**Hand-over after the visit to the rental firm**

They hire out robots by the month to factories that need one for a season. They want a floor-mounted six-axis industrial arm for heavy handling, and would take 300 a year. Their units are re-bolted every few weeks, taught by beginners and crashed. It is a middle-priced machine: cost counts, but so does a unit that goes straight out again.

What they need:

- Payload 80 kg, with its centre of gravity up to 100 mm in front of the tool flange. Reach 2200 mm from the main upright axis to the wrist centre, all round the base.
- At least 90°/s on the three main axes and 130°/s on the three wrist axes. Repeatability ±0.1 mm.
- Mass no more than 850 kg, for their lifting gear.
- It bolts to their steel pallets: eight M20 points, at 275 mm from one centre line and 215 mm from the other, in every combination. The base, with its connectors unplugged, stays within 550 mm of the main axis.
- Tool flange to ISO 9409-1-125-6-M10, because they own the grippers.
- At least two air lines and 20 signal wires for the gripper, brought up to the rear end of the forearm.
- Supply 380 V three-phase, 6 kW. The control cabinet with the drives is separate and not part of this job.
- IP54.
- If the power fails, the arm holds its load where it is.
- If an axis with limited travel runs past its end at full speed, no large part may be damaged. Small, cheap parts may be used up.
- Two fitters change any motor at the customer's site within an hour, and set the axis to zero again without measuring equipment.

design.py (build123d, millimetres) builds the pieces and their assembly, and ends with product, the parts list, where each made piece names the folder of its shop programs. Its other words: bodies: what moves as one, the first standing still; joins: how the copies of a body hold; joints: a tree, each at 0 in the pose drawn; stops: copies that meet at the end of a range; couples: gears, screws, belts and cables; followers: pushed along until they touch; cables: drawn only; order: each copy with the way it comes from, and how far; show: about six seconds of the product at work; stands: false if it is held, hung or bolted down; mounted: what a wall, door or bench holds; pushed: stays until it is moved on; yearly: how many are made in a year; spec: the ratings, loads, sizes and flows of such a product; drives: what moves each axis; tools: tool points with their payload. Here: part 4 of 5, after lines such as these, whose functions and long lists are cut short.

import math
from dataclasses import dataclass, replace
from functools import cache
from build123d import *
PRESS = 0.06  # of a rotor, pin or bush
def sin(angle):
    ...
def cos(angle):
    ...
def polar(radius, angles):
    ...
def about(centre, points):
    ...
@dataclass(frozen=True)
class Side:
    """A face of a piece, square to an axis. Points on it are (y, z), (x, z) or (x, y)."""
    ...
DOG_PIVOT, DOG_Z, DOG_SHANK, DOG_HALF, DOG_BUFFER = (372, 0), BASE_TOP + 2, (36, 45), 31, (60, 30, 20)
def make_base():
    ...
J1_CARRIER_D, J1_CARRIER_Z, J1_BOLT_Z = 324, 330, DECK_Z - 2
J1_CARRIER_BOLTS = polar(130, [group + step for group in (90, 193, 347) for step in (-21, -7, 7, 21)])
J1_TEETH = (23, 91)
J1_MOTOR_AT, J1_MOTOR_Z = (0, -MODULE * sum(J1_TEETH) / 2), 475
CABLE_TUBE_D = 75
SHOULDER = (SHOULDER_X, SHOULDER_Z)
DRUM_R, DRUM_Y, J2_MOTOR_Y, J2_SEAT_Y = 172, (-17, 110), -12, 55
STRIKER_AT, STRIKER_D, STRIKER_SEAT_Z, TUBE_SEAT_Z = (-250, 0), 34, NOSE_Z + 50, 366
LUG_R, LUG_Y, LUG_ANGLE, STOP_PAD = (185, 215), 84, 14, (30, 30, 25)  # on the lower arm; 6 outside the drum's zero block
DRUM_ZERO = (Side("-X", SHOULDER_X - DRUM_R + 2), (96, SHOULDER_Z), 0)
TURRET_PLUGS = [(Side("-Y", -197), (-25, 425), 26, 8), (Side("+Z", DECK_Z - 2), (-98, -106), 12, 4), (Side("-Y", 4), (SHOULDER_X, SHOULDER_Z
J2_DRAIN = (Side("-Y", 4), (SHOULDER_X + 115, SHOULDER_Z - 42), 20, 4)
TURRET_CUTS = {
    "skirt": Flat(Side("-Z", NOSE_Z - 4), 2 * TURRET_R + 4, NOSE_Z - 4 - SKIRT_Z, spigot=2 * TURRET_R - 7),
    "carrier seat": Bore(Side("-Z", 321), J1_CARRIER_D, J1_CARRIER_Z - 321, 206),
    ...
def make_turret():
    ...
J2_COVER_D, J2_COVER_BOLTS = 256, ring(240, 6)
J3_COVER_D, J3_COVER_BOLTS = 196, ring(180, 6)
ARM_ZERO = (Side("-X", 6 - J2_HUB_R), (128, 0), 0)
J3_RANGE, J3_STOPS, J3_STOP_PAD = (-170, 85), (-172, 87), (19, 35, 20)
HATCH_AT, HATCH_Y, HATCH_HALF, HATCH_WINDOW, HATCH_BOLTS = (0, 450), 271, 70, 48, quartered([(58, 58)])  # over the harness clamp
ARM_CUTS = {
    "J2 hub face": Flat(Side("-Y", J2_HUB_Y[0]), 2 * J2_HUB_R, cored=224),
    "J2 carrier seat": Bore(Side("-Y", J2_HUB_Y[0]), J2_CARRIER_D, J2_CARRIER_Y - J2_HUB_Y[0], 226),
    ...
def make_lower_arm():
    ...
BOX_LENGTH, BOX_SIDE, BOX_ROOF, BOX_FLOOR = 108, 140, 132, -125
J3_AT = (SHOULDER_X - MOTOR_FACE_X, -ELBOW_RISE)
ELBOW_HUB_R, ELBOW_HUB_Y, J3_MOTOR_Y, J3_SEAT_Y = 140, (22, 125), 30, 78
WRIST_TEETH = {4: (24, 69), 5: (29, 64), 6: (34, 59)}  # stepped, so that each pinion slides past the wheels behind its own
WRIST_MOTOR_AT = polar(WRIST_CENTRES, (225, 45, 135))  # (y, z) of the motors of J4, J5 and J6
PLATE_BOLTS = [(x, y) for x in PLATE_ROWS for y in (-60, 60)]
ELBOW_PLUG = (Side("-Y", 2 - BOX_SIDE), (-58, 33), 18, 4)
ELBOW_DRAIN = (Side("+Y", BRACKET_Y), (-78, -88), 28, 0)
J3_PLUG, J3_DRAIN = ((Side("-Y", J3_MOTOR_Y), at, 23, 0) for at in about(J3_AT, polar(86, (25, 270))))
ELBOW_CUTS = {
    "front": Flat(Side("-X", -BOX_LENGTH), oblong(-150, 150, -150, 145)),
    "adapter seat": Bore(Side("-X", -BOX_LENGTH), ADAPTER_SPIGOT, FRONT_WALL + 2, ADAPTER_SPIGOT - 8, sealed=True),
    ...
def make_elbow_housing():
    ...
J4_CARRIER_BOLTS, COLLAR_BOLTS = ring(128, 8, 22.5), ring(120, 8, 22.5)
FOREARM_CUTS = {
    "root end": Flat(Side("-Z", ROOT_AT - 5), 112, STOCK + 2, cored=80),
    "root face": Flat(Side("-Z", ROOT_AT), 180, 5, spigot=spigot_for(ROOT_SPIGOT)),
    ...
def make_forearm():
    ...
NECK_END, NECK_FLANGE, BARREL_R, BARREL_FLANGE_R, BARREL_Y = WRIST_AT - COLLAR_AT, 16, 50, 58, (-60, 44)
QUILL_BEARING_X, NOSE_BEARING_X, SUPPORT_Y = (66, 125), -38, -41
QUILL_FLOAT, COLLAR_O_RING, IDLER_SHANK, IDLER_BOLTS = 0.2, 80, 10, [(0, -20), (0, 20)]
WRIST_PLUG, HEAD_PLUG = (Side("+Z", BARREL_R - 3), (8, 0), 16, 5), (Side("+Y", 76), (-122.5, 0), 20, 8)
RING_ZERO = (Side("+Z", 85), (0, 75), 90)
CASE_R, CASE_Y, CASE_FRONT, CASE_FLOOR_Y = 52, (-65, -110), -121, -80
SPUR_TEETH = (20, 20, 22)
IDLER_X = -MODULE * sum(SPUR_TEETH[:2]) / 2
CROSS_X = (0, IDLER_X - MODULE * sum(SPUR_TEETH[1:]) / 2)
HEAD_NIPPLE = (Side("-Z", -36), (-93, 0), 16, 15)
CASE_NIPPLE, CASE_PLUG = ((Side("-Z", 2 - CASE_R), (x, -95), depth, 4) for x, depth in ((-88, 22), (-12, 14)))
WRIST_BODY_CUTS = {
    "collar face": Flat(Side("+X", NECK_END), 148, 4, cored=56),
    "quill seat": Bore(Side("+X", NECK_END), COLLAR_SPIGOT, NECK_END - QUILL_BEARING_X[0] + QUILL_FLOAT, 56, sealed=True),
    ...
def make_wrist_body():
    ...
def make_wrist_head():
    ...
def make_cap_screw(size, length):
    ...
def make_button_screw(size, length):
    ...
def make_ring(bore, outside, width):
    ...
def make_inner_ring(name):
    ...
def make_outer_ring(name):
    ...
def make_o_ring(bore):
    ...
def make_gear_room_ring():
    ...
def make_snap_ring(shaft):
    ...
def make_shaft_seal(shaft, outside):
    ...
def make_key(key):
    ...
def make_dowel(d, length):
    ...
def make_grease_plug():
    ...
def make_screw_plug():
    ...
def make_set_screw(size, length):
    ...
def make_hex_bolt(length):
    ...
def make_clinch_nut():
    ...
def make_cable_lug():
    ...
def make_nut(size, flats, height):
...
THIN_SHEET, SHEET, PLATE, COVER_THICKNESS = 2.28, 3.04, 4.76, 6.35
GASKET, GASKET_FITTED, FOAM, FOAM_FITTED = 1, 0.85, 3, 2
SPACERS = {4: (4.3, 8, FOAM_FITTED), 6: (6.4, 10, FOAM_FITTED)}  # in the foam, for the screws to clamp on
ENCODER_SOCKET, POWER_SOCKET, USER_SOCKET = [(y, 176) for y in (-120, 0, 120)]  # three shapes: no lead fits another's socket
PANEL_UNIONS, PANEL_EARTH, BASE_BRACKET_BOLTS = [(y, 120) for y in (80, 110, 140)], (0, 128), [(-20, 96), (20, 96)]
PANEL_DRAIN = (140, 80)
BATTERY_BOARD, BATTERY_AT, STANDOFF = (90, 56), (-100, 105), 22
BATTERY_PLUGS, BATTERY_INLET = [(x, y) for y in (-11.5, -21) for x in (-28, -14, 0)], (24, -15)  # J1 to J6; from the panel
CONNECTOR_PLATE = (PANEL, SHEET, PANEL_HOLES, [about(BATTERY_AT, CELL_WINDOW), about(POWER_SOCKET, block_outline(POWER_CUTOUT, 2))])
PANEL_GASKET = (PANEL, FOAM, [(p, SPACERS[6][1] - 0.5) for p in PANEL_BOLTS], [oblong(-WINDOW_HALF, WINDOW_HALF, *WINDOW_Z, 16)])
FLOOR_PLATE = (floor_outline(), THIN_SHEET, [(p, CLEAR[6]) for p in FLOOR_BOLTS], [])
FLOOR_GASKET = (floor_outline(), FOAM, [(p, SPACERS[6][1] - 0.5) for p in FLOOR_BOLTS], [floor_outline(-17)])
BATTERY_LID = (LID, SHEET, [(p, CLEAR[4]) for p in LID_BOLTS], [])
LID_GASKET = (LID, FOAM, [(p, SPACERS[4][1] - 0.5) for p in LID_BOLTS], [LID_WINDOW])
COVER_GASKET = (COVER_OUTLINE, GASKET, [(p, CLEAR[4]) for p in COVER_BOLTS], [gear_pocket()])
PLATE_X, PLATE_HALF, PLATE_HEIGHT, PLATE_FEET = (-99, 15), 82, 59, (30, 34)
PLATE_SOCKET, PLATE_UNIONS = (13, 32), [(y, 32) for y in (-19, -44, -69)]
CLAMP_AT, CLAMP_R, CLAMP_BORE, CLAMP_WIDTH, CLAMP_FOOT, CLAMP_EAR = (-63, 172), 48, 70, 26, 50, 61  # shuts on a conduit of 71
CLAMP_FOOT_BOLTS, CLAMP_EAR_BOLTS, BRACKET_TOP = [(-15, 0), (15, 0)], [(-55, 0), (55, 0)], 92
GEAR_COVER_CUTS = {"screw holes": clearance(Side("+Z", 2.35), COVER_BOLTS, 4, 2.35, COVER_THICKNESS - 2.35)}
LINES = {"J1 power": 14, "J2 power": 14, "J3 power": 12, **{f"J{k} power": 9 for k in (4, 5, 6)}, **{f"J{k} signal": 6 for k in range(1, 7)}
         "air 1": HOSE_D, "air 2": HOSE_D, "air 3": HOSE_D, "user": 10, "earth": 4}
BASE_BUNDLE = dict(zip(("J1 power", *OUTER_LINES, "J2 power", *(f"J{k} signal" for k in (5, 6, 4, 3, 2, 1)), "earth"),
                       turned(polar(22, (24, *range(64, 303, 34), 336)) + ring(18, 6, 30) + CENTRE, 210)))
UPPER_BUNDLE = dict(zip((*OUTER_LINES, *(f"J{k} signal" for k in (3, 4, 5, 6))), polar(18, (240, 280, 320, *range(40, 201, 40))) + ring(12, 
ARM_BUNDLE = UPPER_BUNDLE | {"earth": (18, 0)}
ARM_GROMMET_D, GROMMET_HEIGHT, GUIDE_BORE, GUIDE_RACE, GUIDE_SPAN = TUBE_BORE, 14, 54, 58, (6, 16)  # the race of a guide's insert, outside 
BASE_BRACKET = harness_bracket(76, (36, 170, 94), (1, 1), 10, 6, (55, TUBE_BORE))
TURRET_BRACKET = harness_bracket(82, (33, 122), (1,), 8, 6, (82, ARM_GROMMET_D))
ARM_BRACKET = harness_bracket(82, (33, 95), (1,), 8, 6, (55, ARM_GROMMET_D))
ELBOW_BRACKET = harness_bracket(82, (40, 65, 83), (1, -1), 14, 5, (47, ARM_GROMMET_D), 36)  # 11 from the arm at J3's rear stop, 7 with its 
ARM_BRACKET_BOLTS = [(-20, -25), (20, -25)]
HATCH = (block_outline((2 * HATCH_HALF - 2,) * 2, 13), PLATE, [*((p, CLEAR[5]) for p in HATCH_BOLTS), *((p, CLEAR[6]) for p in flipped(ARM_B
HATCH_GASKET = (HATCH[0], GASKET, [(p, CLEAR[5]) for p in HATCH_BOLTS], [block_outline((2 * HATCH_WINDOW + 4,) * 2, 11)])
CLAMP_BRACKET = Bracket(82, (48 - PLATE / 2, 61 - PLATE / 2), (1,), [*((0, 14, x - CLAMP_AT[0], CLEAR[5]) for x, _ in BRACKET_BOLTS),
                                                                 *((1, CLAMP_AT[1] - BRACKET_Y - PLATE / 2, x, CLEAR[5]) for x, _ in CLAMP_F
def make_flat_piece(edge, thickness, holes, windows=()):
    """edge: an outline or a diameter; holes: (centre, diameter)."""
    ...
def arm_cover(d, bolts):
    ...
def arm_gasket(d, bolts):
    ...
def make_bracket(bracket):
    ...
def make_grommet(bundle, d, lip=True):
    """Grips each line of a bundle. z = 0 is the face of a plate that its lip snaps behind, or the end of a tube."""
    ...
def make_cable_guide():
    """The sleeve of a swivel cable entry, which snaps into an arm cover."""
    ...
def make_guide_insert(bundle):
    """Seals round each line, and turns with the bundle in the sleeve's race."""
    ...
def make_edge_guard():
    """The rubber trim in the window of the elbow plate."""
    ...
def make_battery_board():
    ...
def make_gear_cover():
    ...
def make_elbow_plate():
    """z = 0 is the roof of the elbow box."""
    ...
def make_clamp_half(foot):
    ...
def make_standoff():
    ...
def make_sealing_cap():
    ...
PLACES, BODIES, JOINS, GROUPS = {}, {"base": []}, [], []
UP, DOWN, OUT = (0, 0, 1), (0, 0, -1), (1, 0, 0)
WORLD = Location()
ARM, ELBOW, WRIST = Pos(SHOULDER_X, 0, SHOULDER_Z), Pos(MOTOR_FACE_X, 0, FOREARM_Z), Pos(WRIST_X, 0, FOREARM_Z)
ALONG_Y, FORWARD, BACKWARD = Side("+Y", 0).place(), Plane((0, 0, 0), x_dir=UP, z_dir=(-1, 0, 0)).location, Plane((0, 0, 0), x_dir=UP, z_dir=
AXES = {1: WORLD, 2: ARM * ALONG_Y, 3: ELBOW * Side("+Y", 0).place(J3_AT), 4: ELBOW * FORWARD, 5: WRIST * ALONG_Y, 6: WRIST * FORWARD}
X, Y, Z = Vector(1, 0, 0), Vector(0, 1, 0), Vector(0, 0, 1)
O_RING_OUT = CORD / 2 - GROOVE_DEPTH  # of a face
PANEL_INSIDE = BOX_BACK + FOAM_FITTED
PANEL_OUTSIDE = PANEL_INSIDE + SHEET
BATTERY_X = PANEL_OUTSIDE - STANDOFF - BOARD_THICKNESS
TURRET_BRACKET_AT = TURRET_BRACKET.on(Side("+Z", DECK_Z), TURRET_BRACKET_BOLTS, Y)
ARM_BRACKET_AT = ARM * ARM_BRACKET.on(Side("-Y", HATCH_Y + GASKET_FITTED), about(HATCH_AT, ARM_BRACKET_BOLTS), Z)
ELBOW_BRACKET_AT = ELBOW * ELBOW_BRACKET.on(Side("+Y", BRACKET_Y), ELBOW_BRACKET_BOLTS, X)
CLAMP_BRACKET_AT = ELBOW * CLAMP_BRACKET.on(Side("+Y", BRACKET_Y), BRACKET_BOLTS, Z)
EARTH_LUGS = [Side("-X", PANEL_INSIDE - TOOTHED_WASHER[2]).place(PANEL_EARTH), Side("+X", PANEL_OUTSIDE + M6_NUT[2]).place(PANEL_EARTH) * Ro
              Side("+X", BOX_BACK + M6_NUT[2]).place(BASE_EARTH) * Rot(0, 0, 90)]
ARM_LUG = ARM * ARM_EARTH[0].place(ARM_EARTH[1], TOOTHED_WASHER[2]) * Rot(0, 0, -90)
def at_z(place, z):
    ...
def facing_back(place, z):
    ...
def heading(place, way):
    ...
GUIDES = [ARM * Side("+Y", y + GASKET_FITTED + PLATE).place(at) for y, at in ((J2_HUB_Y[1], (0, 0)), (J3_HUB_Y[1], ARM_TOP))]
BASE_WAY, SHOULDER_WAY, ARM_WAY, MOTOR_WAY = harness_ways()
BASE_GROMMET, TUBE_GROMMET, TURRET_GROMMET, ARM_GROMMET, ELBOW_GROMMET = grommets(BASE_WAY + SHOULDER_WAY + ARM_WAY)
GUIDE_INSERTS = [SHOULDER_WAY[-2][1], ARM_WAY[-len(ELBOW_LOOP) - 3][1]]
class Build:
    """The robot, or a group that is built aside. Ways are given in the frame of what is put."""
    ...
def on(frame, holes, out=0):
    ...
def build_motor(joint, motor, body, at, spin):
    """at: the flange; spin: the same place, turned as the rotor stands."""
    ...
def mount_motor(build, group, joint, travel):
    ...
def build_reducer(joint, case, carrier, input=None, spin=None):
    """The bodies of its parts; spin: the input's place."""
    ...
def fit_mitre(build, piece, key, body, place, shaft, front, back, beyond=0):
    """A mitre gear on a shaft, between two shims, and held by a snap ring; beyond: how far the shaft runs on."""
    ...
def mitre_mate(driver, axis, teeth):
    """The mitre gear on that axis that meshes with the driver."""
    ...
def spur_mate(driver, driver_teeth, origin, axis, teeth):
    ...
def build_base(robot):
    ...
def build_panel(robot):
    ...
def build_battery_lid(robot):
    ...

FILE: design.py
def build_j1(robot):
    reducer, _ = build_reducer(1, "base", "turret", "J1 centre")
    reducer.put("Drain union", "base", J1_DRAIN[0].place(J1_DRAIN[1]), travel=12)
    robot.take(reducer, WORLD)
    robot.screws(12, 45, "base", on(WORLD, J1_UNIT.case_cuts["holes"]))
    robot.put("J1 wheel", "J1 centre", WORLD)
    robot.screws(6, 20, "J1 centre", on(WORLD, J1_WHEEL_CUTS["screw holes"]))
    group = Build("turret")
    turret = group.put("Turret", "turret", WORLD)
    tube = group.put("Cable tube", "turret", WORLD, DOWN, 110, press=turret)
    group.snap_ring(CABLE_TUBE_D, "turret", Pos(0, 0, TUBE_GROOVE_Z), tube, UP, 100)
    group.o_ring(TUBE_O_RING, "turret", Pos(0, 0, TUBE_SEAL_Z), DOWN, 20)
    group.put("Gear room O-ring", "turret", Pos(0, 0, J1_CARRIER_Z - O_RING_OUT), DOWN, 15)
    group.put("Striker", "turret", Pos(*STRIKER_AT, STRIKER_SEAT_Z), DOWN, 56)
    group.screws(8, 100, "turret", Side("-Z", STRIKER_SEAT_Z + STRIKER_STEPS[2][0][1]).place(STRIKER_AT), path=[(0, 0, 130)])
    robot.take(group, WORLD, travel=180)
    robot.screws(16, 80, "turret", [Pos(x, y, J1_BOLT_Z) for x, y in J1_CARRIER_BOLTS if y > 100], path=[(0, 0, 110), (0, 160, 0)])
    robot.screws(16, 80, "turret", [Pos(x, y, J1_BOLT_Z) for x, y in J1_CARRIER_BOLTS if x > 100])
    robot.screws(16, 80, "turret", [Pos(x, y, J1_BOLT_Z) for x, y in J1_CARRIER_BOLTS if x < -100], path=[(0, 0, 84), (0, -40, 0), (0, 0, 25), (0, -260, 0)])
    for plug in TURRET_PLUGS:
        robot.grease_plug("turret", WORLD, *plug)
    robot.drain_plug("turret", WORLD, *J2_DRAIN)
    robot.zero_block("turret", WORLD, turret, *DRUM_ZERO)
    robot.put("Tube grommet", "turret", TUBE_GROMMET, travel=20, press=tube)
    bracket = robot.put("Turret bracket", "turret", TURRET_BRACKET_AT, travel=20)
    robot.screws(6, 14, "turret", on(WORLD, TURRET_CUTS["bracket threads"], PLATE))
    robot.put("Arm grommet", "turret", TURRET_GROMMET, travel=15, snap=bracket)
    at = Side("+Z", J1_MOTOR_Z).place(J1_MOTOR_AT)
    spin = spur_mate(WORLD, J1_TEETH[1], at.position, UP, J1_TEETH[0])
    motor = build_motor(1, LARGE, "turret", at, spin)
    motor.put("J1 pinion", "J1 rotor", spin, DOWN, 75)
    motor.screws(12, 80, "J1 rotor", facing_back(spin, J1_PINION_SCREW_Z), "Patch screw")
    mount_motor(robot, motor, 1, 150)


def build_coaxial_drive(build, joint, motor, case, carrier, at, case_screw, draw_screw):
    """J2 and J3: the motor carries the reducer's input gear."""
    unit, axis, rotor = UNITS[joint], AXES[joint], f"J{joint} rotor"
    build.take(build_reducer(joint, case, carrier)[0], axis, travel=130)
    build.screws(*case_screw, case, on(axis, unit.case_cuts["holes"]))
    group = build_motor(joint, motor, case, at, at)
    group.put(f"J{joint} reducer input", rotor, axis, travel=motor.shaft_length + 5)
    group.screws(*draw_screw, rotor, at_z(axis, unit.shaft[1][-1][1]), "Patch screw")
    mount_motor(build, group, joint, 150)


def build_arm(robot):
    build_coaxial_drive(robot, 2, LARGE, "turret", "lower arm", Side("-Y", J2_MOTOR_Y).place(SHOULDER), (12, 50), (12, 80))
    arm = robot.put("Lower arm", "lower arm", ARM, (0, 1, 0), 60)
    robot.screws(16, 60, "lower arm", on(ARM, ARM_CUTS["J2 carrier holes"]))
    for joint, piece in ((2, "Stop pad"), (3, "Elbow stop pad")):
        for end in ("front", "rear"):
            pad, seat = Build(f"J{joint} {end} pad"), on(ARM, ARM_CUTS[f"J{joint} {end} pad thread"])[0]
            pad.put("Pad sleeve", "lower arm", seat, travel=30, press=pad.put(piece, "lower arm", seat))
            robot.take(pad, seat, travel=15)
            robot.pad_screw("lower arm", seat)
    robot.put("Drain breather", "lower arm", on(ARM, ARM_CUTS["drain port"], -2), travel=15)
    robot.zero_block("lower arm", ARM, arm, *ARM_ZERO)
    for piece, z in (("Toothed washer", -TOOTHED_WASHER[2]), ("Earth lug", 0)):
        robot.put(piece, "lower arm", at_z(ARM_LUG, z), travel=90)
    robot.screws(6, 14, "lower arm", at_z(ARM_LUG, LUG_PALM))


def build_outer_wheels():
    """Each bearing is pressed on by its inner ring, while the J5 wheel lies on the anvil; the J4 wheel slides on between the two."""
    group, axis = Build("outer wheels"), AXES[4]
    middle = group.put("J5 wheel", "bend shaft", axis)
    _, rear = group.bearing("6808", at_z(axis, OUTER_PAIR_AT[0]), ("bend shaft", middle), ("J4 centre",), UP, 90)
    outer = group.put("J4 wheel", "J4 centre", axis, UP, 90)
    JOINS.append([rear, outer, "glue"])
    group.o_ring(J4_WHEEL_O_RING, "J4 centre", at_z(axis, J4_WHEEL_SEAL_Z), UP, 60)
    group.bearing("6808", at_z(axis, OUTER_PAIR_AT[1]), ("bend shaft", middle), ("J4 centre", outer), UP, 55)
    group.snap_ring(40, "bend shaft", at_z(axis, OUTER_SNAP_Z), middle, UP, 48)
    group.seal("40x52", "J4 centre", facing_back(axis, J4_WHEEL_END), outer, DOWN, 45)
    return group, middle


def build_shaft_train():
    """The three wheels in one another, with the tube that bends the wrist and the bar that turns the flange."""
    train, axis = Build("shaft train"), AXES[4]
    wheels, middle = build_outer_wheels()
    inner = train.put("J6 wheel", "roll shaft", axis)
    _, rear = train.bearing("6804", at_z(axis, INNER_PAIR_AT[0]), ("roll shaft", inner), ("bend shaft",), UP, 115)
    train.take(wheels, axis, UP, 115)
    JOINS.append([rear, middle, "glue"])
    train.bearing("6804", at_z(axis, INNER_PAIR_AT[1]), ("roll shaft", inner), ("bend shaft", middle), UP, 28)
    train.snap_ring(20, "roll shaft", at_z(axis, INNER_SNAP_Z), inner, UP, 20)
    train.seal("20", "bend shaft", facing_back(axis, TAIL_END), middle, DOWN, 15)
    train.put("Inner shaft", "roll shaft", axis, travel=SOCKET_LENGTH + 2, press=inner)
    train.put("Drive tube", "bend shaft", axis, travel=DRIVE_TUBE_SPAN[1], press=middle)
    return train


def build_elbow(robot):
    group, axis = Build("elbow"), AXES[4]
    group.put("Elbow housing", "elbow", ELBOW)
    build_coaxial_drive(group, 3, LONG, "elbow", "lower arm", ELBOW * Side("-Y", J3_MOTOR_Y).place(J3_AT), (10, 40), (8, 70))
    for fill, drain in ((ELBOW_PLUG, ELBOW_DRAIN), (J3_PLUG, J3_DRAIN)):
        group.grease_plug("elbow", ELBOW, *fill)
        group.drain_plug("elbow", ELBOW, *drain)
    robot.take(group, ELBOW, (0, -1, 0), 60)
    robot.screws(12, 45, "lower arm", on(ARM, ARM_CUTS["J3 carrier holes"]))
    forearm = Build("forearm")
    forearm.put("Forearm", "forearm", axis)
    forearm.take(build_reducer(4, "elbow", "forearm", "J4 centre")[0], axis, DOWN, 20)
    forearm.screws(8, 80, "forearm", on(axis, J4_UNIT.carrier_cuts["holes"]))
    forearm.put("Roll adapter", "elbow", axis, DOWN)
    forearm.o_ring(ADAPTER_O_RING, "elbow", at_z(axis, ADAPTER_SEAL_Z), DOWN, 20)
    forearm.put("Bonded washer", "elbow", on(axis, ADAPTER_CUTS["case holes"]), travel=10)
    forearm.screws(8, 35, "elbow", on(axis, ADAPTER_CUTS["case holes"], BONDED_WASHER[2]))
    forearm.take(build_shaft_train(), axis, DOWN, DRIVE_TUBE_SPAN[1] - 60)
    forearm.screws(5, 25, "J4 centre", on(axis, J4_WHEEL_CUTS["screw holes"]), path=[(0, 0, 75)])
    robot.take(forearm, axis, travel=100)
    robot.screws(6, 20, "elbow", on(axis, ADAPTER_CUTS["box holes"]))


def build_wrist_motors(robot):
    """They come after the wrist, whose splines find their teeth while the long shafts still turn freely."""
    for joint, centre, sockets in zip((4, 5, 6), WRIST_MOTOR_AT, ((0, -1, 0), UP, UP)):
        at = ELBOW * Plane((0, *centre), x_dir=sockets, z_dir=OUT).location
        spin = spur_mate(AXES[4], WRIST_TEETH[joint][1], at.position, OUT, WRIST_TEETH[joint][0])
        motor = build_motor(joint, SMALL, "elbow", at, spin)
        motor.put(f"J{joint} pinion", f"J{joint} rotor", spin, DOWN, 55)
        motor.screws(8, 25, f"J{joint} rotor", facing_back(spin, PINION_SCREW_Z), "Patch screw", [(0, 0, 50)])
        mount_motor(robot, motor, joint, 100)


def build_quill():
    """The two nested shafts in the wrist's neck."""
    group, axis = Build("quill"), WRIST * BACKWARD
    quill = group.put("Quill", "bend shaft", axis)
    group.bearing("6008", at_z(axis, QUILL_BEARING_X[0]), ("bend shaft", quill), ("forearm",), DOWN, 50)
    spacer = group.put("Quill spacer", "forearm", axis, travel=110)
    group.seal("45", "forearm", facing_back(axis, SPACER_LIP_Z + SEAL_WIDTH), spacer, DOWN, 70)
    group.o_ring(SPACER_O_RING, "forearm", at_z(axis, SPACER_SEAL_Z), UP, 90)
    group.bearing("6008", at_z(axis, QUILL_BEARING_X[1]), ("bend shaft", quill), ("forearm",), UP, 60)
    group.put("Shim 35", "bend shaft", at_z(axis, QUILL_BEARING_X[0] - SHIM), DOWN, 35)
    group.key(QUILL_KEY, "bend shaft", axis, quill)
    group.put("Quill mitre gear", "bend shaft", axis, DOWN, 35, press=quill)
    group.put("Set screw", "bend shaft", axis * Side("+Y", QUILL_STEPS[1][0][0] / 2 + SET_SCREW[1]).place(QUILL_GEAR_CUTS["set screw"].at[0]), travel=10)
    front = group.bearing("6902", at_z(axis, MITRE_BACK), ("roll shaft",), ("bend shaft", quill), DOWN, 25)
    spindle = group.put("Spindle", "roll shaft", axis, travel=240, press=front[0])
    group.bearing("6804", at_z(axis, QUILL_TAIL_BEARING), ("roll shaft", spindle), ("bend shaft", quill), UP, 135)
    group.seal("20", "bend shaft", facing_back(axis, QUILL_END - 1), quill, DOWN, 125)
    fit_mitre(group, "Roll mitre gear", MITRE_KEY, "roll shaft", axis, spindle, MITRE_FRONT, MITRE_BACK, 58)
    return group, spindle


def build_cartridge(body, seat, spin):
    group = Build(body + " cartridge")
    sleeve = group.put("Bearing cartridge", "head", seat)
    group.o_ring(CARTRIDGE_O_RING, "head", at_z(seat, CARTRIDGE_SEAL_Z), DOWN, 50)
    inner = group.bearing("6202", at_z(seat, CROSS_BEARING_Z[0]), (body,), ("head", sleeve), DOWN, 15)
    shaft = group.put("Cross shaft", body, spin, travel=80, press=inner[0])
    group.bearing("6202", at_z(seat, CROSS_BEARING_Z[1]), (body, shaft), ("head", sleeve), UP, 40)
    fit_mitre(group, "Roll mitre gear", MITRE_KEY, body, spin, shaft, MITRE_FRONT, MITRE_BACK)
    return group, shaft

def build_wrist(robot):
    wrist, side = Build("wrist"), (0, -1, 0)
    body = wrist.put("Wrist body", "forearm", WRIST)
    quill, spindle = build_quill()
    wrist.take(quill, WRIST, OUT, 200)
    wrist.bearing("6900", at_z(AXES[6], -NOSE_BEARING_X), ("roll shaft", spindle), ("forearm",), travel=15)
    wrist.put("Sealing cap", "forearm", facing_back(AXES[6], BARREL_R - 2), DOWN, 10, press=body)
    wrist.bearing("6909", WRIST * Side("-Y", SUPPORT_Y).place(), ("head",), ("forearm",), travel=22)
    wrist.seal("45x68", "forearm", WRIST * Side("+Y", BARREL_Y[0]).place(), body, DOWN)
    wrist.dowels(6, 16, "forearm", on(WRIST, WRIST_BODY_CUTS["collar dowel hole"]), body)
    wrist.drain_plug("forearm", WRIST, *WRIST_PLUG)
    wrist.o_ring(COLLAR_O_RING, "forearm", WRIST * Side("+X", NECK_END).place(out=O_RING_OUT), travel=50)
    head = wrist.put("Wrist head", "head", WRIST, (-1, 0, 0), 160)
    spin = mitre_mate(WRIST * BACKWARD, (0, 1, 0), BEND_MITRE)
    reducer, (_, carrier, shaft) = build_reducer(5, "head", "forearm", "J5 input", spin)
    reducer.dowels(8, 20, "forearm", on(AXES[5], J5_UNIT.carrier_cuts["dowel hole"]), carrier)
    fit_mitre(reducer, "Bend mitre gear", BEND_KEY, "J5 input", spin, shaft, BEND_FRONT, BEND_BACK)
    wrist.take(reducer, AXES[5], travel=80)
    wrist.screws(8, 65, "forearm", on(AXES[5], J5_UNIT.carrier_cuts["holes"]))
    wrist.put("Bend cap", "head", AXES[5], travel=25)
    wrist.screws(6, 35, "head", on(AXES[5], BEND_CAP_CUTS["screw holes"]))
    wrist.grease_plug("head", AXES[5], *CAP_NIPPLE)
    seats = [WRIST * Side("-Y", 0).place((x, 0)) for x in (CROSS_X[0], IDLER_X, CROSS_X[1])]
    spins = [mitre_mate(WRIST * BACKWARD, side, ROLL_MITRE)]
    for k in (1, 2):
        spins.append(spur_mate(spins[-1], SPUR_TEETH[k - 1], seats[k].position, side, SPUR_TEETH[k]))
    for name, k in (("first cross", 0), ("second cross", 2)):
        cartridge, shaft = build_cartridge(name, seats[k], spins[k])
        wrist.take(cartridge, seats[k], travel=105)
        wrist.screws(4, 14, "head", on(seats[k], CARTRIDGE_CUTS["screw holes"]))
        wrist.put("Shim 15", name, at_z(spins[k], CROSS_SHIM_Z), travel=30)
        wrist.key(SPUR_KEY, name, spins[k], shaft, 30)
        wrist.put(f"{name.capitalize()} gear", name, spins[k], travel=32, press=shaft)
        wrist.snap_ring(15, name, at_z(spins[k], SPUR_SPAN[1]), shaft, UP, 10)
    wrist.put("Idler pin", "head", seats[1], travel=40)
    wrist.screws(5, 14, "head", [seats[1] * Pos(*p, CARTRIDGE_END) for p in IDLER_BOLTS], path=[(0, 0, 45)])
    idler = Build("idler")
    gear = idler.put("Idler gear", "idler", spins[1])
    idler.bearing("6901", at_z(seats[1], IDLER_BEARING_Z[0]), ("head",), ("idler", gear), DOWN, 15)
    for z in (IDLER_LAND[0], IDLER_LAND[0] + SHIM):
        idler.put("Shim 12", "head", at_z(seats[1], z), travel=15)
    idler.bearing("6901", at_z(seats[1], IDLER_BEARING_Z[1]), ("head",), ("idler", gear), UP, 15)
    wrist.take(idler, seats[1], travel=25)
    wrist.put("End washer", "head", at_z(seats[1], IDLER_END), travel=10)
    wrist.screws(5, 10, "head", at_z(seats[1], IDLER_END + END_WASHER[2]), "Patch button screw")
    cover = at_z(seats[0], GASKET_FITTED - CASE_Y[1])
    wrist.put("Cover gasket", "head", at_z(seats[0], -CASE_Y[1]), travel=10)
    wrist.put("Gear cover", "head", cover, travel=10)
    wrist.screws(4, 12, "head", on(cover, GEAR_COVER_CUTS["screw holes"]))
    spin = mitre_mate(spins[2], (-1, 0, 0), ROLL_MITRE)
    reducer, (_, carrier, shaft) = build_reducer(6, "head", "flange", "J6 input", at_z(spin, -ROLL_APEX))
    fit_mitre(reducer, "Roll mitre gear", MITRE_KEY, "J6 input", spin, shaft, MITRE_FRONT, MITRE_BACK)
    wrist.take(reducer, AXES[6], travel=85)
    wrist.screws(6, 20, "head", on(AXES[6], J6_UNIT.case_cuts["holes"]))
    wrist.dowels(6, 16, "flange", on(AXES[6], J6_UNIT.carrier_cuts["dowel hole"]), carrier)
    wrist.put("Tool flange", "flange", AXES[6], travel=12)
    wrist.screws(8, 20, "flange", on(AXES[6], TOOL_FLANGE_CUTS["screw holes"]))
    for nipple, plug in ((HEAD_NIPPLE, HEAD_PLUG), (CASE_NIPPLE, CASE_PLUG)):
        wrist.grease_plug("head", WRIST, *nipple)
        wrist.drain_plug("head", WRIST, *plug)
    wrist.zero_block("head", WRIST, head, *RING_ZERO)
    robot.take(wrist, AXES[6], travel=155)
    for x, y in COLLAR_BOLTS:
        seat, aside = AXES[4] * FOREARM_CUTS["screw face"].side.place((x, y)), (x, -y, 0)
        robot.put("Washer M8", "forearm", seat, path=[(0, 0, 10), aside])
        robot.screws(8, 35, "forearm", at_z(seat, WASHER_M8[2]), path=[(0, 0, 37), aside])


def build_fittings(robot):
    for joint, guide, insert in zip((2, 3), GUIDES, GUIDE_INSERTS):
        cover, seat = Build(f"J{joint} cover"), at_z(guide, -PLATE)
        disc = cover.put(f"J{joint} arm cover", "lower arm", seat)
        sleeve, _ = cover.unit([("Cable guide", "lower arm", guide), (f"J{joint} guide insert", "lower arm", insert)], travel=15)
        JOINS.append([sleeve, disc, "snap"])
        robot.put(f"J{joint} cover gasket", "lower arm", at_z(seat, -GASKET_FITTED), travel=10)
        robot.take(cover, seat, travel=10)
        robot.screws(5, 12, "lower arm", on(ARM, ARM_CUTS[f"J{joint} cover threads"], GASKET_FITTED + PLATE), "Button screw")
    hatch, seat = Build("hatch"), ARM * Side("+Y", HATCH_Y + GASKET_FITTED).place(HATCH_AT)
    robot.put("Hatch gasket", "lower arm", at_z(seat, -GASKET_FITTED), travel=10)
    hatch.put("Arm hatch", "lower arm", seat)
    bracket = hatch.put("Arm bracket", "lower arm", ARM_BRACKET_AT, travel=20)
    hatch.screws(6, 16, "lower arm", [seat * Pos(*p, PLATE) for p in flipped(ARM_BRACKET_BOLTS)], "Button screw")
    hatch.put("Nut M6", "lower arm", [ARM_BRACKET_AT * place for place in ARM_BRACKET.screws()], travel=12)
    hatch.put("Upper grommet", "lower arm", ARM_GROMMET, travel=15, snap=bracket)
    robot.take(hatch, seat, travel=105)
    robot.screws(5, 12, "lower arm", on(ARM, ARM_CUTS["hatch threads"], GASKET_FITTED + PLATE), "Button screw")
    plate, roof = Build("elbow plate"), at_z(ELBOW, BOX_ROOF)
    plate.put("Elbow plate", "elbow", roof)
    plate.put("Edge guard", "elbow", roof * Side("+X", PLATE_X[1] - THIN_SHEET).place(), travel=10)
    plate.bulkheads("elbow", roof * Side("-X", PLATE_X[0]).place() * Rot(0, 0, 180), THIN_SHEET,
                    {piece: [(-y, z) for y, z in points] for piece, points in (("Signal panel socket", [PLATE_SOCKET]), ("Air union", PLATE_UNIONS))})
    robot.take(plate, roof, travel=60)
    for way in (-1, 1):
        robot.screws(5, 10, "elbow", [roof * Pos(x, y, THIN_SHEET) for x, y in PLATE_BOLTS if y * way > 0], path=[(0, 0, 11), (0, 40 * way, 0)])
    clamp, centre = Build("hose clamp"), (CLAMP_AT[0], BRACKET_TOP + CLAMP_FOOT)
    clamp.put("Clamp bracket", "elbow", CLAMP_BRACKET_AT)
    clamp.put("Clamp saddle", "elbow", ELBOW * Side("+Y", CLAMP_AT[1]).place(centre), (0, -1, 0), 10)
    clamp.screws(5, 12, "elbow", [CLAMP_BRACKET_AT * place for place in CLAMP_BRACKET.screws(1)])
    clamp.put("Clamp bow", "elbow", ELBOW * Side("-Y", CLAMP_AT[1]).place(centre), (0, 1, 0), 10)
    clamp.screws(5, 20, "elbow", [ELBOW * Pos(x, y, centre[1] + 10) for x, y in about(CLAMP_AT, CLAMP_EAR_BOLTS)])
    robot.take(clamp, ELBOW, (0, 1, 0), 20)
    bracket = robot.put("Elbow bracket", "elbow", ELBOW_BRACKET_AT, travel=10)
    robot.screws(5, 12, "elbow", on(ELBOW, ELBOW_CUTS["bracket threads"], PLATE))
    robot.put("Upper grommet", "elbow", ELBOW_GROMMET, travel=15, snap=bracket)


MOTORS, ROBOT = {}, Build()
for stage in (build_base, build_panel, build_battery_lid, build_j1, build_arm, build_elbow, build_wrist, build_wrist_motors, build_fittings):
    stage(ROBOT)


# ---------------------------------------------------------------- cables and hoses
PANEL_X = PANEL_OUTSIDE - SOCKET_DEPTH
POWER_PINS = dict(zip((3, 4, 1, 2, 5, 6), range(-45, 46, 18)))


def points(body, frame, *way):
    return [[body, (frame * Pos(*at)).position, heading(frame, tuple(Vector(to).normalized()))] for at, to in way]


def cable(d, *stretches, finish="black rubber"):
    return {"d": d, "finish": finish, "through": [p for stretch in stretches for p in stretch]}


def bundled(way, at):
    """One line of a bundle, which runs straight through each grommet."""
    def levels(sense=0):
        return sorted(sense * z for z in (-PLATE, GROMMET_HEIGHT)) if sense else [0]

    return [p for body, place, *sense in way for z in levels(*sense) for p in points(body, place, ((*at, z), Z))]


def harness(line, start, *end, x=PANEL_X):
    """From the back of the connector plate or of the battery board through J1, and up the arm if the line goes on."""
    arm = bundled(SHOULDER_WAY + ARM_WAY, ARM_BUNDLE[line]) if line in ARM_BUNDLE else []
    return cable(LINES[line], points("base", WORLD, ((x, *start), -X)), bundled(BASE_WAY, BASE_BUNDLE[line]), arm, *end)


def earth_leads():
    """From the frame of the power socket to the stud in the plate, and from there to the base and to the lower arm."""
    inner, outer, on_base, on_arm = (points(body, lug, ((LUG_BARREL[1], 0, LUG_BARREL[2]), way))
                                     for body, lug, way in zip(("base", "base", "base", "lower arm"), (*EARTH_LUGS, ARM_LUG), (-X, X, -X, -X)))
    y, z = PANEL_EARTH
    to_stud = points("base", WORLD, ((PANEL_INSIDE - TOOTHED_WASHER[2] - LUG_BARREL[2], y + 32, z), -Y))
    leads = [(3.5, points("base", WORLD, ((PANEL_X, 50, POWER_SOCKET[1] - 12), -X), ((394, 54, 144), -Z), ((407, 50, z), (1, -0.6, 0))), to_stud, inner),
             (5, outer, on_base),
             (LINES["earth"], backwards(to_stud + inner), points("base", WORLD, ((400, y + 50, z - 6), -X)), bundled(BASE_WAY, BASE_BUNDLE["earth"]),
              bundled(SHOULDER_WAY, ARM_BUNDLE["earth"]), points("lower arm", ARM, ((0, 200, -4), -Y)), on_arm)]
    return [cable(*lead, finish="green plastic") for lead in leads]


def backwards(way):
    return [[body, at, -to] for body, at, to in way[::-1]]


def drain_hose():
    """From under the J1 reducer, downhill all the way, to a plugged union in the connector plate."""
    side, (x, y) = J1_DRAIN
    return cable(HOSE_D, points("base", WORLD, ((x, y, side.level - DRAIN_UNION_HEIGHT), -Z), ((x + 50, y + 14, 112), (1, 0.15, -0.35)),
                                ((300, 100, 86), (1, 0.25, -0.1)), ((PANEL_X, *PANEL_DRAIN), X)), finish="clear")


def into_plug(joint, kind, to):
    """The side of a motor's plug that a lead with that heading meets."""
    motor, body, at, _ = MOTORS[joint]
    socket = getattr(motor, kind)
    return [[body, (at * motor.wall.place((0, socket.at), 0.75 * socket.height)).position - to * socket.d / 2, to]]


def motor_leads(motor, body, at, _):
    """Inside a motor. The leads of winding and brake each lie in a bight along the wall, which lets their plug come 60 out of the frame.
    The signal socket comes with its lead, which is passed through the rear shield and plugged into the encoder board before the cap goes on."""
    inlet, r, end, way = motor.side / 2 - SOCKET_STUB, motor.bore / 2 - 6, motor.length, motor.lead_way
    low, high, start = motor.stator[1] + 3, motor.brake_span[0] - 3, max(motor.power.at, motor.stator[1] + 3)

    def along_wall(angle, z, sense, rise=0, radius=r):
        return (*polar(radius, [angle])[0], z), (-sense * sin(angle), sense * cos(angle), rise)

    def bight(side, first, second, root):
        turn = math.degrees((high - low) / 2 / r)
        return points(body, at, ((inlet - LEAD_PLUG[1], 4 * side, start), -X), along_wall(35 * side, (start + first) / 2, side, (first - start) / 40, r - 2),
                      along_wall(80 * side, first, side), along_wall((80 + turn) * side, (low + high) / 2, 0, second - first),
                      along_wall(80 * side, second, -side), root)

    return [cable(4, bight(1, high, low, along_wall(50, motor.stator[1], -1, -0.4, r - 2))),
            cable(2.5, bight(-1, low, high - 3, along_wall(-40, motor.brake_span[0], 1, 1, motor.brake[0] / 2 - 4))),
            cable(2.5, points(body, at, ((inlet, 0, motor.signal.at + 4), -X), ((way + 9, 0, end - 23), (-1, 0, 0.3)), ((way, 0, end - 12), Z),
                              ((way, 0, end + 10), Z),
                              ((way / 2 + 8, 0, end + 19), -X), ((*ENCODER_PLUG, end + 10), -Z), ((*ENCODER_PLUG, end + BOARD_THICKNESS), -Z)))]


def elbow_way(*way):
    return points("elbow", ELBOW, *way)


def to_elbow_plate(k, y, z):
    """The user's lines climb beside the J5 motor and enter the elbow plate from behind."""
    x, high = 14 + 12 * k, BOX_ROOF + z
    return elbow_way(((x, 150, 30), Z), ((x + 30, 142, 125), Z), ((x + 34, 105, high), -Y), ((x + 34, y + 38 + 5 * k, high), -Y),
                     ((PLATE_X[1] - 5, y, high), -X),
                     ((PLATE_X[0] + SOCKET_DEPTH, y, high), -X))


def make_cables():
    def board(at):
        return about(BATTERY_AT, [at])[0]

    def turret(*way):
        return points("turret", WORLD, *way)

    def lead(joint, kind, way, to):
        """To a motor: power from its module in the socket, signal from its plug on the battery board."""
        line = f"J{joint} {kind}"
        behind = bundled(MOTOR_WAY, ARM_BUNDLE[line]) if joint > 2 else []
        start, x = ((POWER_PINS[joint], POWER_SOCKET[1]), PANEL_X) if kind == "power" else (board(BATTERY_PLUGS[joint - 1]), BATTERY_X)
        return harness(line, start, behind, way, into_plug(joint, kind, to), x=x)

    return [
        lead(1, "power", turret(((62, -6, 462), (1, 0.1, 0.3)), ((132, -114, 570), Z)), Z),
        lead(2, "power", turret(((-70, -12, 463), (-1, -0.1, 0.2)), ((-124, -90, 478), (0, -1, 0.2)), ((-128, -187, 570), Z)), Z),
        lead(1, "signal", turret(((45, -14, 476), (1, 0.1, 0.5)), ((111, -60, 560), Z), ((111, -60, 706), Z)), -Y),
        lead(2, "signal", turret(((-45, -14, 476), (-1, 0.1, 0.5)), ((-104, -80, 505), (-0.1, -1, 0.1)), ((-104, -200, 520), -Y), ((-149, -286, 600), Z)), Z),
        lead(3, "power", elbow_way(((185, 20, -40), (1, -0.2, 0)), ((236, 8, -95), -Z), ((228, -60, -142), -Y), ((216, -118, -142), -Y)), -Z),
        lead(3, "signal", elbow_way(((195, 22, -44), X), ((250, 8, -95), -Z), ((240, -60, -150), -Y), ((215, -185, -152), (-0.3, -1, 0))), -Z),
        lead(4, "power", elbow_way(((195, 40, -30), X), ((236, -10, -14), -Y), ((236, -122, -14), -Y), ((198, -162, -14), -X), ((160, -162, -14), -X)), -Z),
        lead(4, "signal", elbow_way(((200, 52, -36), X), ((250, 0, -18), -Y), ((250, -118, -22), -Y), ((211, -152, -26), -X)), -Z),
        lead(5, "power", elbow_way(((190, 24, -16), X), ((232, 16, 26), Z), ((232, 16, 124), Z), ((194, 16, 162), -X), ((160, 16, 162), -X)), Y),
        lead(5, "signal", elbow_way(((200, 34, -16), X), ((246, 16, 30), Z), ((246, 16, 122), Z), ((212, 27, 152), -X)), Y),
        lead(6, "power", elbow_way(((190, 8, -12), X), ((232, -8, 28), Z), ((232, -14, 124), Z), ((194, -16, 162), -X), ((160, -16, 162), -X)), -Y),
        lead(6, "signal", elbow_way(((200, 14, -24), X), ((246, -4, 30), Z), ((246, -14, 122), Z), ((212, -27, 152), -X)), -Y),
        harness("user", USER_SOCKET, to_elbow_plate(0, *PLATE_SOCKET)),
        *(harness(f"air {k}", PANEL_UNIONS[k - 1], to_elbow_plate(k, *PLATE_UNIONS[k - 1])) for k in (1, 2, 3)),
        cable(8, points("base", WORLD, ((PANEL_X, *ENCODER_SOCKET), -X), ((362, -98, 133), (0, 0.45, -0.9)), ((BATTERY_X, *board(BATTERY_INLET)), X))),
        *earth_leads(),
        drain_hose(),
        *(lead for motor in MOTORS.values() for lead in motor_leads(*motor)),
    ]


def copies(name, piece):
    return [place * piece for place in PLACES[name]]


if __name__ == "__main__":
    assembly = Compound(children=[
        *copies("Base", make_base()),  # Base
        *copies("Floor plate", make_flat_piece(*FLOOR_PLATE)),  # Floor plate
        *copies("Floor gasket", make_flat_piece(*FLOOR_GASKET)),  # Floor gasket
        *copies("Spacer 6", make_ring(*SPACERS[6])),  # Spacer 6
        *copies("Zero block", make_zero_block()),  # Zero block
        *copies("Stop dog", make_stop_dog()),  # Stop dog
        *copies("Dog bush", make_ring(DOG_PIN_D + 0.1, DOG_BUSH_D + PRESS, DOG_HEIGHT)),  # Dog bush
        *copies("Dog pin", make_dog_pin()),  # Dog pin
        *copies("Dog buffer", make_buffer(DOG_BUFFER)),  # Dog buffer
        *copies("Connector plate", make_flat_piece(*CONNECTOR_PLATE)),  # Connector plate
        *copies("Clinch nut", make_clinch_nut()),  # Clinch nut
        *copies("Panel gasket", make_flat_piece(*PANEL_GASKET)),  # Panel gasket
        *copies("Power panel socket", make_power_socket()),  # Power panel socket
        *copies("Encoder panel socket", make_panel_socket(ENCODER_THREAD)),  # Encoder panel socket
        *copies("Lock nut M20", make_nut(20, LOCK_NUTS[20][0], NUT_HEIGHT)),  # Lock nut M20
        *copies("Signal panel socket", make_panel_socket(SIGNAL_THREAD)),  # Signal panel socket
        *copies("Lock nut M25", make_nut(25, LOCK_NUTS[25][0], NUT_HEIGHT)),  # Lock nut M25
        *copies("Air union", make_air_union()),  # Air union
        *copies("Blanking plug", make_blanking_plug()),  # Blanking plug
        *copies("Drain union", make_drain_union()),  # Drain union
        *copies("Lock nut M18", make_nut(18, LOCK_NUTS[18][0], NUT_HEIGHT)),  # Lock nut M18
        *copies("Toothed washer", make_ring(*TOOTHED_WASHER)),  # Toothed washer
        *copies("Earth lug", make_cable_lug()),  # Earth lug
        *copies("Earth bolt M6x20", make_hex_bolt(20)),  # Earth bolt M6x20
        *copies("Nut M6", make_nut(*M6_NUT)),  # Nut M6
        *copies("Base bracket", make_bracket(BASE_BRACKET)),  # Base bracket
        *copies("Base grommet", make_grommet(BASE_BUNDLE, TUBE_BORE)),  # Base grommet
        *copies("Earth bolt M6x16", make_hex_bolt(16)),  # Earth bolt M6x16
        *copies("Battery lid", make_flat_piece(*BATTERY_LID)),  # Battery lid
        *copies("Standoff", make_standoff()),  # Standoff
        *copies("Lid gasket", make_flat_piece(*LID_GASKET)),  # Lid gasket
        *copies("Spacer 4", make_ring(*SPACERS[4])),  # Spacer 4
        *copies("Battery board", make_battery_board()),  # Battery board
        *copies("J1 reducer case", make_reducer_case(J1_UNIT)),  # J1 reducer case
        *copies("J1 reducer carrier", make_reducer_carrier(J1_UNIT)),  # J1 reducer carrier
        *copies("J1 reducer input", make_reducer_input(J1_UNIT)),  # J1 reducer input
        *copies("J1 wheel", make_j1_wheel()),  # J1 wheel
        *copies("Turret", make_turret()),  # Turret
        *copies("Cable tube", make_cable_tube()),  # Cable tube
        *copies("Snap ring 75", make_snap_ring(75)),  # Snap ring 75
        *copies("Gear room O-ring", make_gear_room_ring()),  # Gear room O-ring
        *copies("Striker", make_striker()),  # Striker
        *copies("Grease plug", make_grease_plug()),  # Grease plug
        *copies("Screw plug M10", make_screw_plug()),  # Screw plug M10
        *copies("Tube grommet", make_grommet(BASE_BUNDLE, TUBE_BORE + 1, lip=False)),  # Tube grommet
        *copies("Turret bracket", make_bracket(TURRET_BRACKET)),  # Turret bracket
        *copies("Arm grommet", make_grommet(ARM_BUNDLE, ARM_GROMMET_D)),  # Arm grommet
        *copies("Upper grommet", make_grommet(UPPER_BUNDLE, ARM_GROMMET_D)),  # Upper grommet
        *copies("Cable guide", make_cable_guide()),  # Cable guide
        *copies("J2 guide insert", make_guide_insert(ARM_BUNDLE)),  # J2 guide insert
        *copies("J3 guide insert", make_guide_insert(UPPER_BUNDLE)),  # J3 guide insert
        *copies("Large motor shaft", make_motor_shaft(LARGE)),  # Large motor shaft
        *copies("Large rotor", make_rotor(LARGE)),  # Large rotor
        *copies("Magnet holder", make_magnet_holder()),  # Magnet holder
        *copies("Encoder magnet", make_magnet()),  # Encoder magnet
        *copies("Large motor frame", make_frame(LARGE)),  # Large motor frame
        *copies("Large stator", make_stator(LARGE)),  # Large stator
        *copies("Large rear shield", make_rear_shield(LARGE)),  # Large rear shield
        *copies("Large wave washer", make_wave_washer(LARGE)),  # Large wave washer
        *copies("Large brake", make_brake(LARGE)),  # Large brake
        *copies("Large brake disc", make_brake_disc(LARGE)),  # Large brake disc
        *copies("Large front shield", make_front_shield(LARGE)),  # Large front shield
        *copies("Encoder board", make_encoder_board()),  # Encoder board
        *copies("Large cap gasket", make_flat_piece(*cap_gasket(LARGE))),  # Large cap gasket
        *copies("Large encoder cap", make_encoder_cap(LARGE)),  # Large encoder cap
        *copies("Large power socket", make_motor_socket(LARGE.power, inner_plug=True)),  # Large power socket
        *copies("Large lead plug", make_lead_plug(LARGE.power)),  # Large lead plug
        *copies("Large power plug", make_motor_plug(LARGE.power)),  # Large power plug
        *copies("Signal socket", make_motor_socket(SMALL.signal)),  # Signal socket
        *copies("Signal plug", make_motor_plug(SMALL.signal)),  # Signal plug
        *copies("J1 pinion", make_j1_pinion()),  # J1 pinion
        *copies("J2 reducer case", make_reducer_case(J2_UNIT)),  # J2 reducer case
        *copies("J2 reducer carrier", make_reducer_carrier(J2_UNIT)),  # J2 reducer carrier
        *copies("J2 reducer input", make_reducer_input(J2_UNIT)),  # J2 reducer input
        *copies("Lower arm", make_lower_arm()),  # Lower arm
        *copies("Stop pad", make_stop_pad(STOP_PAD)),  # Stop pad
        *copies("Elbow stop pad", make_stop_pad(J3_STOP_PAD)),  # Elbow stop pad
        *copies("Pad sleeve", make_pad_sleeve()),  # Pad sleeve
        *copies("Drain breather", make_set_screw(*DRAIN_BREATHER)),  # Drain breather
        *copies("Elbow housing", make_elbow_housing()),  # Elbow housing

        *copies("J3 reducer case", make_reducer_case(J3_UNIT)),  # J3 reducer case
        *copies("J3 reducer carrier", make_reducer_carrier(J3_UNIT)),  # J3 reducer carrier
        *copies("J3 reducer input", make_reducer_input(J3_UNIT)),  # J3 reducer input
        *copies("Long motor shaft", make_motor_shaft(LONG)),  # Long motor shaft
        *copies("Long rotor", make_rotor(LONG)),  # Long rotor
        *copies("Long motor frame", make_frame(LONG)),  # Long motor frame
        *copies("Long stator", make_stator(LONG)),  # Long stator
        *copies("Small rear shield", make_rear_shield(SMALL)),  # Small rear shield
        *copies("Small wave washer", make_wave_washer(SMALL)),  # Small wave washer
        *copies("Long brake", make_brake(LONG)),  # Long brake
        *copies("Long brake disc", make_brake_disc(LONG)),  # Long brake disc
        *copies("Small front shield", make_front_shield(SMALL)),  # Small front shield
        *copies("Small cap gasket", make_flat_piece(*cap_gasket(SMALL))),  # Small cap gasket
        *copies("Small encoder cap", make_encoder_cap(SMALL)),  # Small encoder cap
        *copies("Small power socket", make_motor_socket(SMALL.power, inner_plug=True)),  # Small power socket
        *copies("Small lead plug", make_lead_plug(SMALL.power)),  # Small lead plug
        *copies("Small power plug", make_motor_plug(SMALL.power)),  # Small power plug
        *copies("Forearm", make_forearm()),  # Forearm
        *copies("J4 reducer case", make_reducer_case(J4_UNIT)),  # J4 reducer case
        *copies("J4 reducer carrier", make_reducer_carrier(J4_UNIT)),  # J4 reducer carrier
        *copies("J4 reducer input", make_reducer_input(J4_UNIT)),  # J4 reducer input
        *copies("Roll adapter", make_roll_adapter()),  # Roll adapter
        *copies("Bonded washer", make_ring(*BONDED_WASHER)),  # Bonded washer
        *copies("J4 wheel", make_j4_wheel()),  # J4 wheel
        *copies("J5 wheel", make_j5_wheel()),  # J5 wheel
        *copies("Snap ring 40", make_snap_ring(40)),  # Snap ring 40
        *copies("J6 wheel", make_j6_wheel()),  # J6 wheel
        *copies("Snap ring 20", make_snap_ring(20)),  # Snap ring 20
        *copies("Inner shaft", make_inner_shaft()),  # Inner shaft
        *copies("Drive tube", make_drive_tube()),  # Drive tube
        *copies("End washer", make_ring(*END_WASHER)),  # End washer
        *copies("Small motor shaft", make_motor_shaft(SMALL)),  # Small motor shaft
        *copies("Small rotor", make_rotor(SMALL)),  # Small rotor
        *copies("Small motor frame", make_frame(SMALL)),  # Small motor frame
        *copies("Small stator", make_stator(SMALL)),  # Small stator
        *copies("Small brake", make_brake(SMALL)),  # Small brake
        *copies("Small brake disc", make_brake_disc(SMALL)),  # Small brake disc
        *copies("J4 pinion", make_wrist_pinion(4)),  # J4 pinion
        *copies("J5 pinion", make_wrist_pinion(5)),  # J5 pinion
        *copies("J6 pinion", make_wrist_pinion(6)),  # J6 pinion
        *copies("Wrist body", make_wrist_body()),  # Wrist body
        *copies("Quill", make_quill()),  # Quill
        *copies("Quill spacer", make_quill_spacer()),  # Quill spacer
        *copies("Shim 35", make_ring(35 + 0.1, SHIMS[35], SHIM)),  # Shim 35
        *copies("Quill mitre gear", make_mitre_gear(BEND_MITRE, MITRE_FACE, BEND_FRONT, QUILL_HUB, QUILL_KEY, QUILL_GEAR_CUTS, QUILL_GEAR_BORE)),  # Quill mitre gear
        *copies("Set screw", make_set_screw(*SET_SCREW)),  # Set screw
        *copies("Spindle", make_spindle()),  # Spindle
        *copies("Shim 12", make_ring(12 + 0.1, SHIMS[12], SHIM)),  # Shim 12
        *copies("Shim 15", make_ring(15 + 0.1, SHIMS[15], SHIM)),  # Shim 15
        *copies("Roll mitre gear", make_mitre_gear(ROLL_MITRE, MITRE_FACE, MITRE_FRONT, (28, MITRE_BACK), MITRE_KEY)),  # Roll mitre gear
        *copies("Snap ring 15", make_snap_ring(15)),  # Snap ring 15
        *copies("Sealing cap", make_sealing_cap()),  # Sealing cap
        *copies("Wrist head", make_wrist_head()),  # Wrist head
        *copies("J5 reducer case", make_reducer_case(J5_UNIT)),  # J5 reducer case
        *copies("J5 reducer carrier", make_reducer_carrier(J5_UNIT)),  # J5 reducer carrier
        *copies("J5 reducer input", make_reducer_input(J5_UNIT)),  # J5 reducer input
        *copies("Bend mitre gear", make_mitre_gear(BEND_MITRE, MITRE_FACE, BEND_FRONT, (30, BEND_BACK), BEND_KEY)),  # Bend mitre gear
        *copies("Bend cap", make_bend_cap()),  # Bend cap
        *copies("Bearing cartridge", make_cartridge()),  # Bearing cartridge
        *copies("Cross shaft", make_cross_shaft()),  # Cross shaft
        *copies("First cross gear", make_cross_gear(SPUR_TEETH[0])),  # First cross gear
        *copies("Second cross gear", make_cross_gear(SPUR_TEETH[2])),  # Second cross gear
        *copies("Idler pin", make_idler_pin()),  # Idler pin
        *copies("Idler gear", make_idler()),  # Idler gear
        *copies("Cover gasket", make_flat_piece(*COVER_GASKET)),  # Cover gasket
        *copies("Gear cover", make_gear_cover()),  # Gear cover
        *copies("J6 reducer case", make_reducer_case(J6_UNIT)),  # J6 reducer case
        *copies("J6 reducer carrier", make_reducer_carrier(J6_UNIT)),  # J6 reducer carrier
        *copies("J6 reducer input", make_reducer_input(J6_UNIT)),  # J6 reducer input
        *copies("Tool flange", make_tool_flange()),  # Tool flange
        *copies("J2 arm cover", make_flat_piece(*arm_cover(J2_COVER_D, J2_COVER_BOLTS))),  # J2 arm cover
        *copies("J3 arm cover", make_flat_piece(*arm_cover(J3_COVER_D, J3_COVER_BOLTS))),  # J3 arm cover
        *copies("Arm hatch", make_flat_piece(*HATCH)),  # Arm hatch
        *copies("J2 cover gasket", make_flat_piece(*arm_gasket(J2_COVER_D, J2_COVER_BOLTS))),  # J2 cover gasket
        *copies("J3 cover gasket", make_flat_piece(*arm_gasket(J3_COVER_D, J3_COVER_BOLTS))),  # J3 cover gasket
        *copies("Hatch gasket", make_flat_piece(*HATCH_GASKET)),  # Hatch gasket
        *copies("Arm bracket", make_bracket(ARM_BRACKET)),  # Arm bracket
        *copies("Elbow plate", make_elbow_plate()),  # Elbow plate
        *copies("Edge guard", make_edge_guard()),  # Edge guard
        *copies("Clamp bracket", make_bracket(CLAMP_BRACKET)),  # Clamp bracket
        *copies("Clamp saddle", make_clamp_half(True)),  # Clamp saddle
        *copies("Clamp bow", make_clamp_half(False)),  # Clamp bow
        *copies("Elbow bracket", make_bracket(ELBOW_BRACKET)),  # Elbow bracket
        *copies("Washer M8", make_ring(*WASHER_M8)),  # Washer M8
        *copies("Dowel 3x10", make_dowel(3, 10)),  # Dowel 3x10
        *copies("Dowel 6x16", make_dowel(6, 16)),  # Dowel 6x16
        *copies("Dowel 8x20", make_dowel(8, 20)),  # Dowel 8x20
        *copies("Shaft seal 20", make_shaft_seal(*SHAFT_SEALS["20"])),  # Shaft seal 20
        *copies("Shaft seal 25", make_shaft_seal(*SHAFT_SEALS["25"])),  # Shaft seal 25
        *copies("Shaft seal 40", make_shaft_seal(*SHAFT_SEALS["40"])),  # Shaft seal 40
        *copies("Shaft seal 40x52", make_shaft_seal(*SHAFT_SEALS["40x52"])),  # Shaft seal 40x52
        *copies("Shaft seal 45", make_shaft_seal(*SHAFT_SEALS["45"])),  # Shaft seal 45
        *copies("Shaft seal 45x68", make_shaft_seal(*SHAFT_SEALS["45x68"])),  # Shaft seal 45x68
        *copies("Key 5x20", make_key(MITRE_KEY)),  # Key 5x20
        *copies("Key 6x16", make_key(QUILL_KEY)),  # Key 6x16
        *copies("Key 6x40", make_key(SMALL.key)),  # Key 6x40
        *copies("Key 10x56", make_key(LARGE.key)),  # Key 10x56
        *copies("Bearing 6008 inner ring", make_inner_ring("6008")),  # Bearing 6008 inner ring
        *copies("Bearing 6008 outer ring", make_outer_ring("6008")),  # Bearing 6008 outer ring
        *copies("Bearing 6202 inner ring", make_inner_ring("6202")),  # Bearing 6202 inner ring
        *copies("Bearing 6202 outer ring", make_outer_ring("6202")),  # Bearing 6202 outer ring
        *copies("Bearing 6204 inner ring", make_inner_ring("6204")),  # Bearing 6204 inner ring
        *copies("Bearing 6204 outer ring", make_outer_ring("6204")),  # Bearing 6204 outer ring
        *copies("Bearing 6205 inner ring", make_inner_ring("6205")),  # Bearing 6205 inner ring
        *copies("Bearing 6205 outer ring", make_outer_ring("6205")),  # Bearing 6205 outer ring
        *copies("Bearing 6206 inner ring", make_inner_ring("6206")),  # Bearing 6206 inner ring
        *copies("Bearing 6206 outer ring", make_outer_ring("6206")),  # Bearing 6206 outer ring
        *copies("Bearing 6208 inner ring", make_inner_ring("6208")),  # Bearing 6208 inner ring
        *copies("Bearing 6208 outer ring", make_outer_ring("6208")),  # Bearing 6208 outer ring
        *copies("Bearing 6804 inner ring", make_inner_ring("6804")),  # Bearing 6804 inner ring
        *copies("Bearing 6804 outer ring", make_outer_ring("6804")),  # Bearing 6804 outer ring
        *copies("Bearing 6808 inner ring", make_inner_ring("6808")),  # Bearing 6808 inner ring
        *copies("Bearing 6808 outer ring", make_outer_ring("6808")),  # Bearing 6808 outer ring
        *copies("Bearing 6900 inner ring", make_inner_ring("6900")),  # Bearing 6900 inner ring
        *copies("Bearing 6900 outer ring", make_outer_ring("6900")),  # Bearing 6900 outer ring
        *copies("Bearing 6901 inner ring", make_inner_ring("6901")),  # Bearing 6901 inner ring
        *copies("Bearing 6901 outer ring", make_outer_ring("6901")),  # Bearing 6901 outer ring
        *copies("Bearing 6902 inner ring", make_inner_ring("6902")),  # Bearing 6902 inner ring
        *copies("Bearing 6902 outer ring", make_outer_ring("6902")),  # Bearing 6902 outer ring
        *copies("Bearing 6909 inner ring", make_inner_ring("6909")),  # Bearing 6909 inner ring
        *copies("Bearing 6909 outer ring", make_outer_ring("6909")),  # Bearing 6909 outer ring
        *copies("O-ring 41", make_o_ring(41)),  # O-ring 41
        *copies("O-ring 58", make_o_ring(58)),  # O-ring 58
        *copies("O-ring 64", make_o_ring(64)),  # O-ring 64
        *copies("O-ring 69", make_o_ring(69)),  # O-ring 69
        *copies("O-ring 72", make_o_ring(72)),  # O-ring 72
        *copies("O-ring 80", make_o_ring(80)),  # O-ring 80
        *copies("O-ring 105", make_o_ring(105)),  # O-ring 105
        *copies("O-ring 112", make_o_ring(112)),  # O-ring 112
        *copies("O-ring 117", make_o_ring(117)),  # O-ring 117
        *copies("O-ring 132", make_o_ring(132)),  # O-ring 132
        *copies("O-ring 145", make_o_ring(145)),  # O-ring 145
        *copies("O-ring 176", make_o_ring(176)),  # O-ring 176
        *copies("O-ring 198", make_o_ring(198)),  # O-ring 198
        *copies("O-ring 212", make_o_ring(212)),  # O-ring 212
        *copies("O-ring 280", make_o_ring(280)),  # O-ring 280
        *copies("O-ring 351", make_o_ring(351)),  # O-ring 351
        *copies("Button screw M4x12", make_button_screw(4, 12)),  # Button screw M4x12
        *copies("Button screw M5x12", make_button_screw(5, 12)),  # Button screw M5x12
        *copies("Button screw M6x12", make_button_screw(6, 12)),  # Button screw M6x12
        *copies("Button screw M6x16", make_button_screw(6, 16)),  # Button screw M6x16
        *copies("Screw M3x8", make_cap_screw(3, 8)),  # Screw M3x8
        *copies("Screw M4x8", make_cap_screw(4, 8)),  # Screw M4x8
        *copies("Screw M4x12", make_cap_screw(4, 12)),  # Screw M4x12
        *copies("Screw M4x14", make_cap_screw(4, 14)),  # Screw M4x14
        *copies("Screw M4x40", make_cap_screw(4, 40)),  # Screw M4x40
        *copies("Screw M4x50", make_cap_screw(4, 50)),  # Screw M4x50
        *copies("Screw M5x10", make_cap_screw(5, 10)),  # Screw M5x10
        *copies("Screw M5x12", make_cap_screw(5, 12)),  # Screw M5x12
        *copies("Screw M5x14", make_cap_screw(5, 14)),  # Screw M5x14
        *copies("Screw M5x20", make_cap_screw(5, 20)),  # Screw M5x20
        *copies("Screw M5x25", make_cap_screw(5, 25)),  # Screw M5x25
        *copies("Screw M5x70", make_cap_screw(5, 70)),  # Screw M5x70
        *copies("Screw M6x14", make_cap_screw(6, 14)),  # Screw M6x14
        *copies("Screw M6x20", make_cap_screw(6, 20)),  # Screw M6x20
        *copies("Screw M6x35", make_cap_screw(6, 35)),  # Screw M6x35
        *copies("Screw M8x20", make_cap_screw(8, 20)),  # Screw M8x20
        *copies("Screw M8x25", make_cap_screw(8, 25)),  # Screw M8x25
        *copies("Screw M8x35", make_cap_screw(8, 35)),  # Screw M8x35
        *copies("Screw M8x65", make_cap_screw(8, 65)),  # Screw M8x65
        *copies("Screw M8x80", make_cap_screw(8, 80)),  # Screw M8x80
        *copies("Screw M8x100", make_cap_screw(8, 100)),  # Screw M8x100
        *copies("Screw M10x40", make_cap_screw(10, 40)),  # Screw M10x40
        *copies("Screw M12x35", make_cap_screw(12, 35)),  # Screw M12x35
        *copies("Screw M12x45", make_cap_screw(12, 45)),  # Screw M12x45
        *copies("Screw M12x50", make_cap_screw(12, 50)),  # Screw M12x50
        *copies("Screw M16x60", make_cap_screw(16, 60)),  # Screw M16x60
        *copies("Screw M16x80", make_cap_screw(16, 80)),  # Screw M16x80
        *copies("Patch button screw M5x10", make_button_screw(5, 10)),  # Patch button screw M5x10
        *copies("Patch screw M4x12", make_cap_screw(4, 12)),  # Patch screw M4x12
        *copies("Patch screw M8x25", make_cap_screw(8, 25)),  # Patch screw M8x25
        *copies("Patch screw M8x70", make_cap_screw(8, 70)),  # Patch screw M8x70
        *copies("Patch screw M12x80", make_cap_screw(12, 80)),  # Patch screw M12x80
        *copies("Tie bolt M5x200", make_cap_screw(5, 200)),  # Tie bolt M5x200
        *copies("Tie bolt M5x260", make_cap_screw(5, 260)),  # Tie bolt M5x260
        *copies("Tie bolt M6x280", make_cap_screw(6, 280)),  # Tie bolt M6x280
    ])

# ---------------------------------------------------------------- parts list
WHITE, DARK, BLUE, STEEL = "white paint", "#444446 paint", "#1f3f8f paint", "steel"
IRON, ALUMINIUM, GEAR_STEEL, SHAFT_STEEL = "ductile iron", "aluminium 6061-T6", "case-hardening steel 16MnCr5", "steel C45"
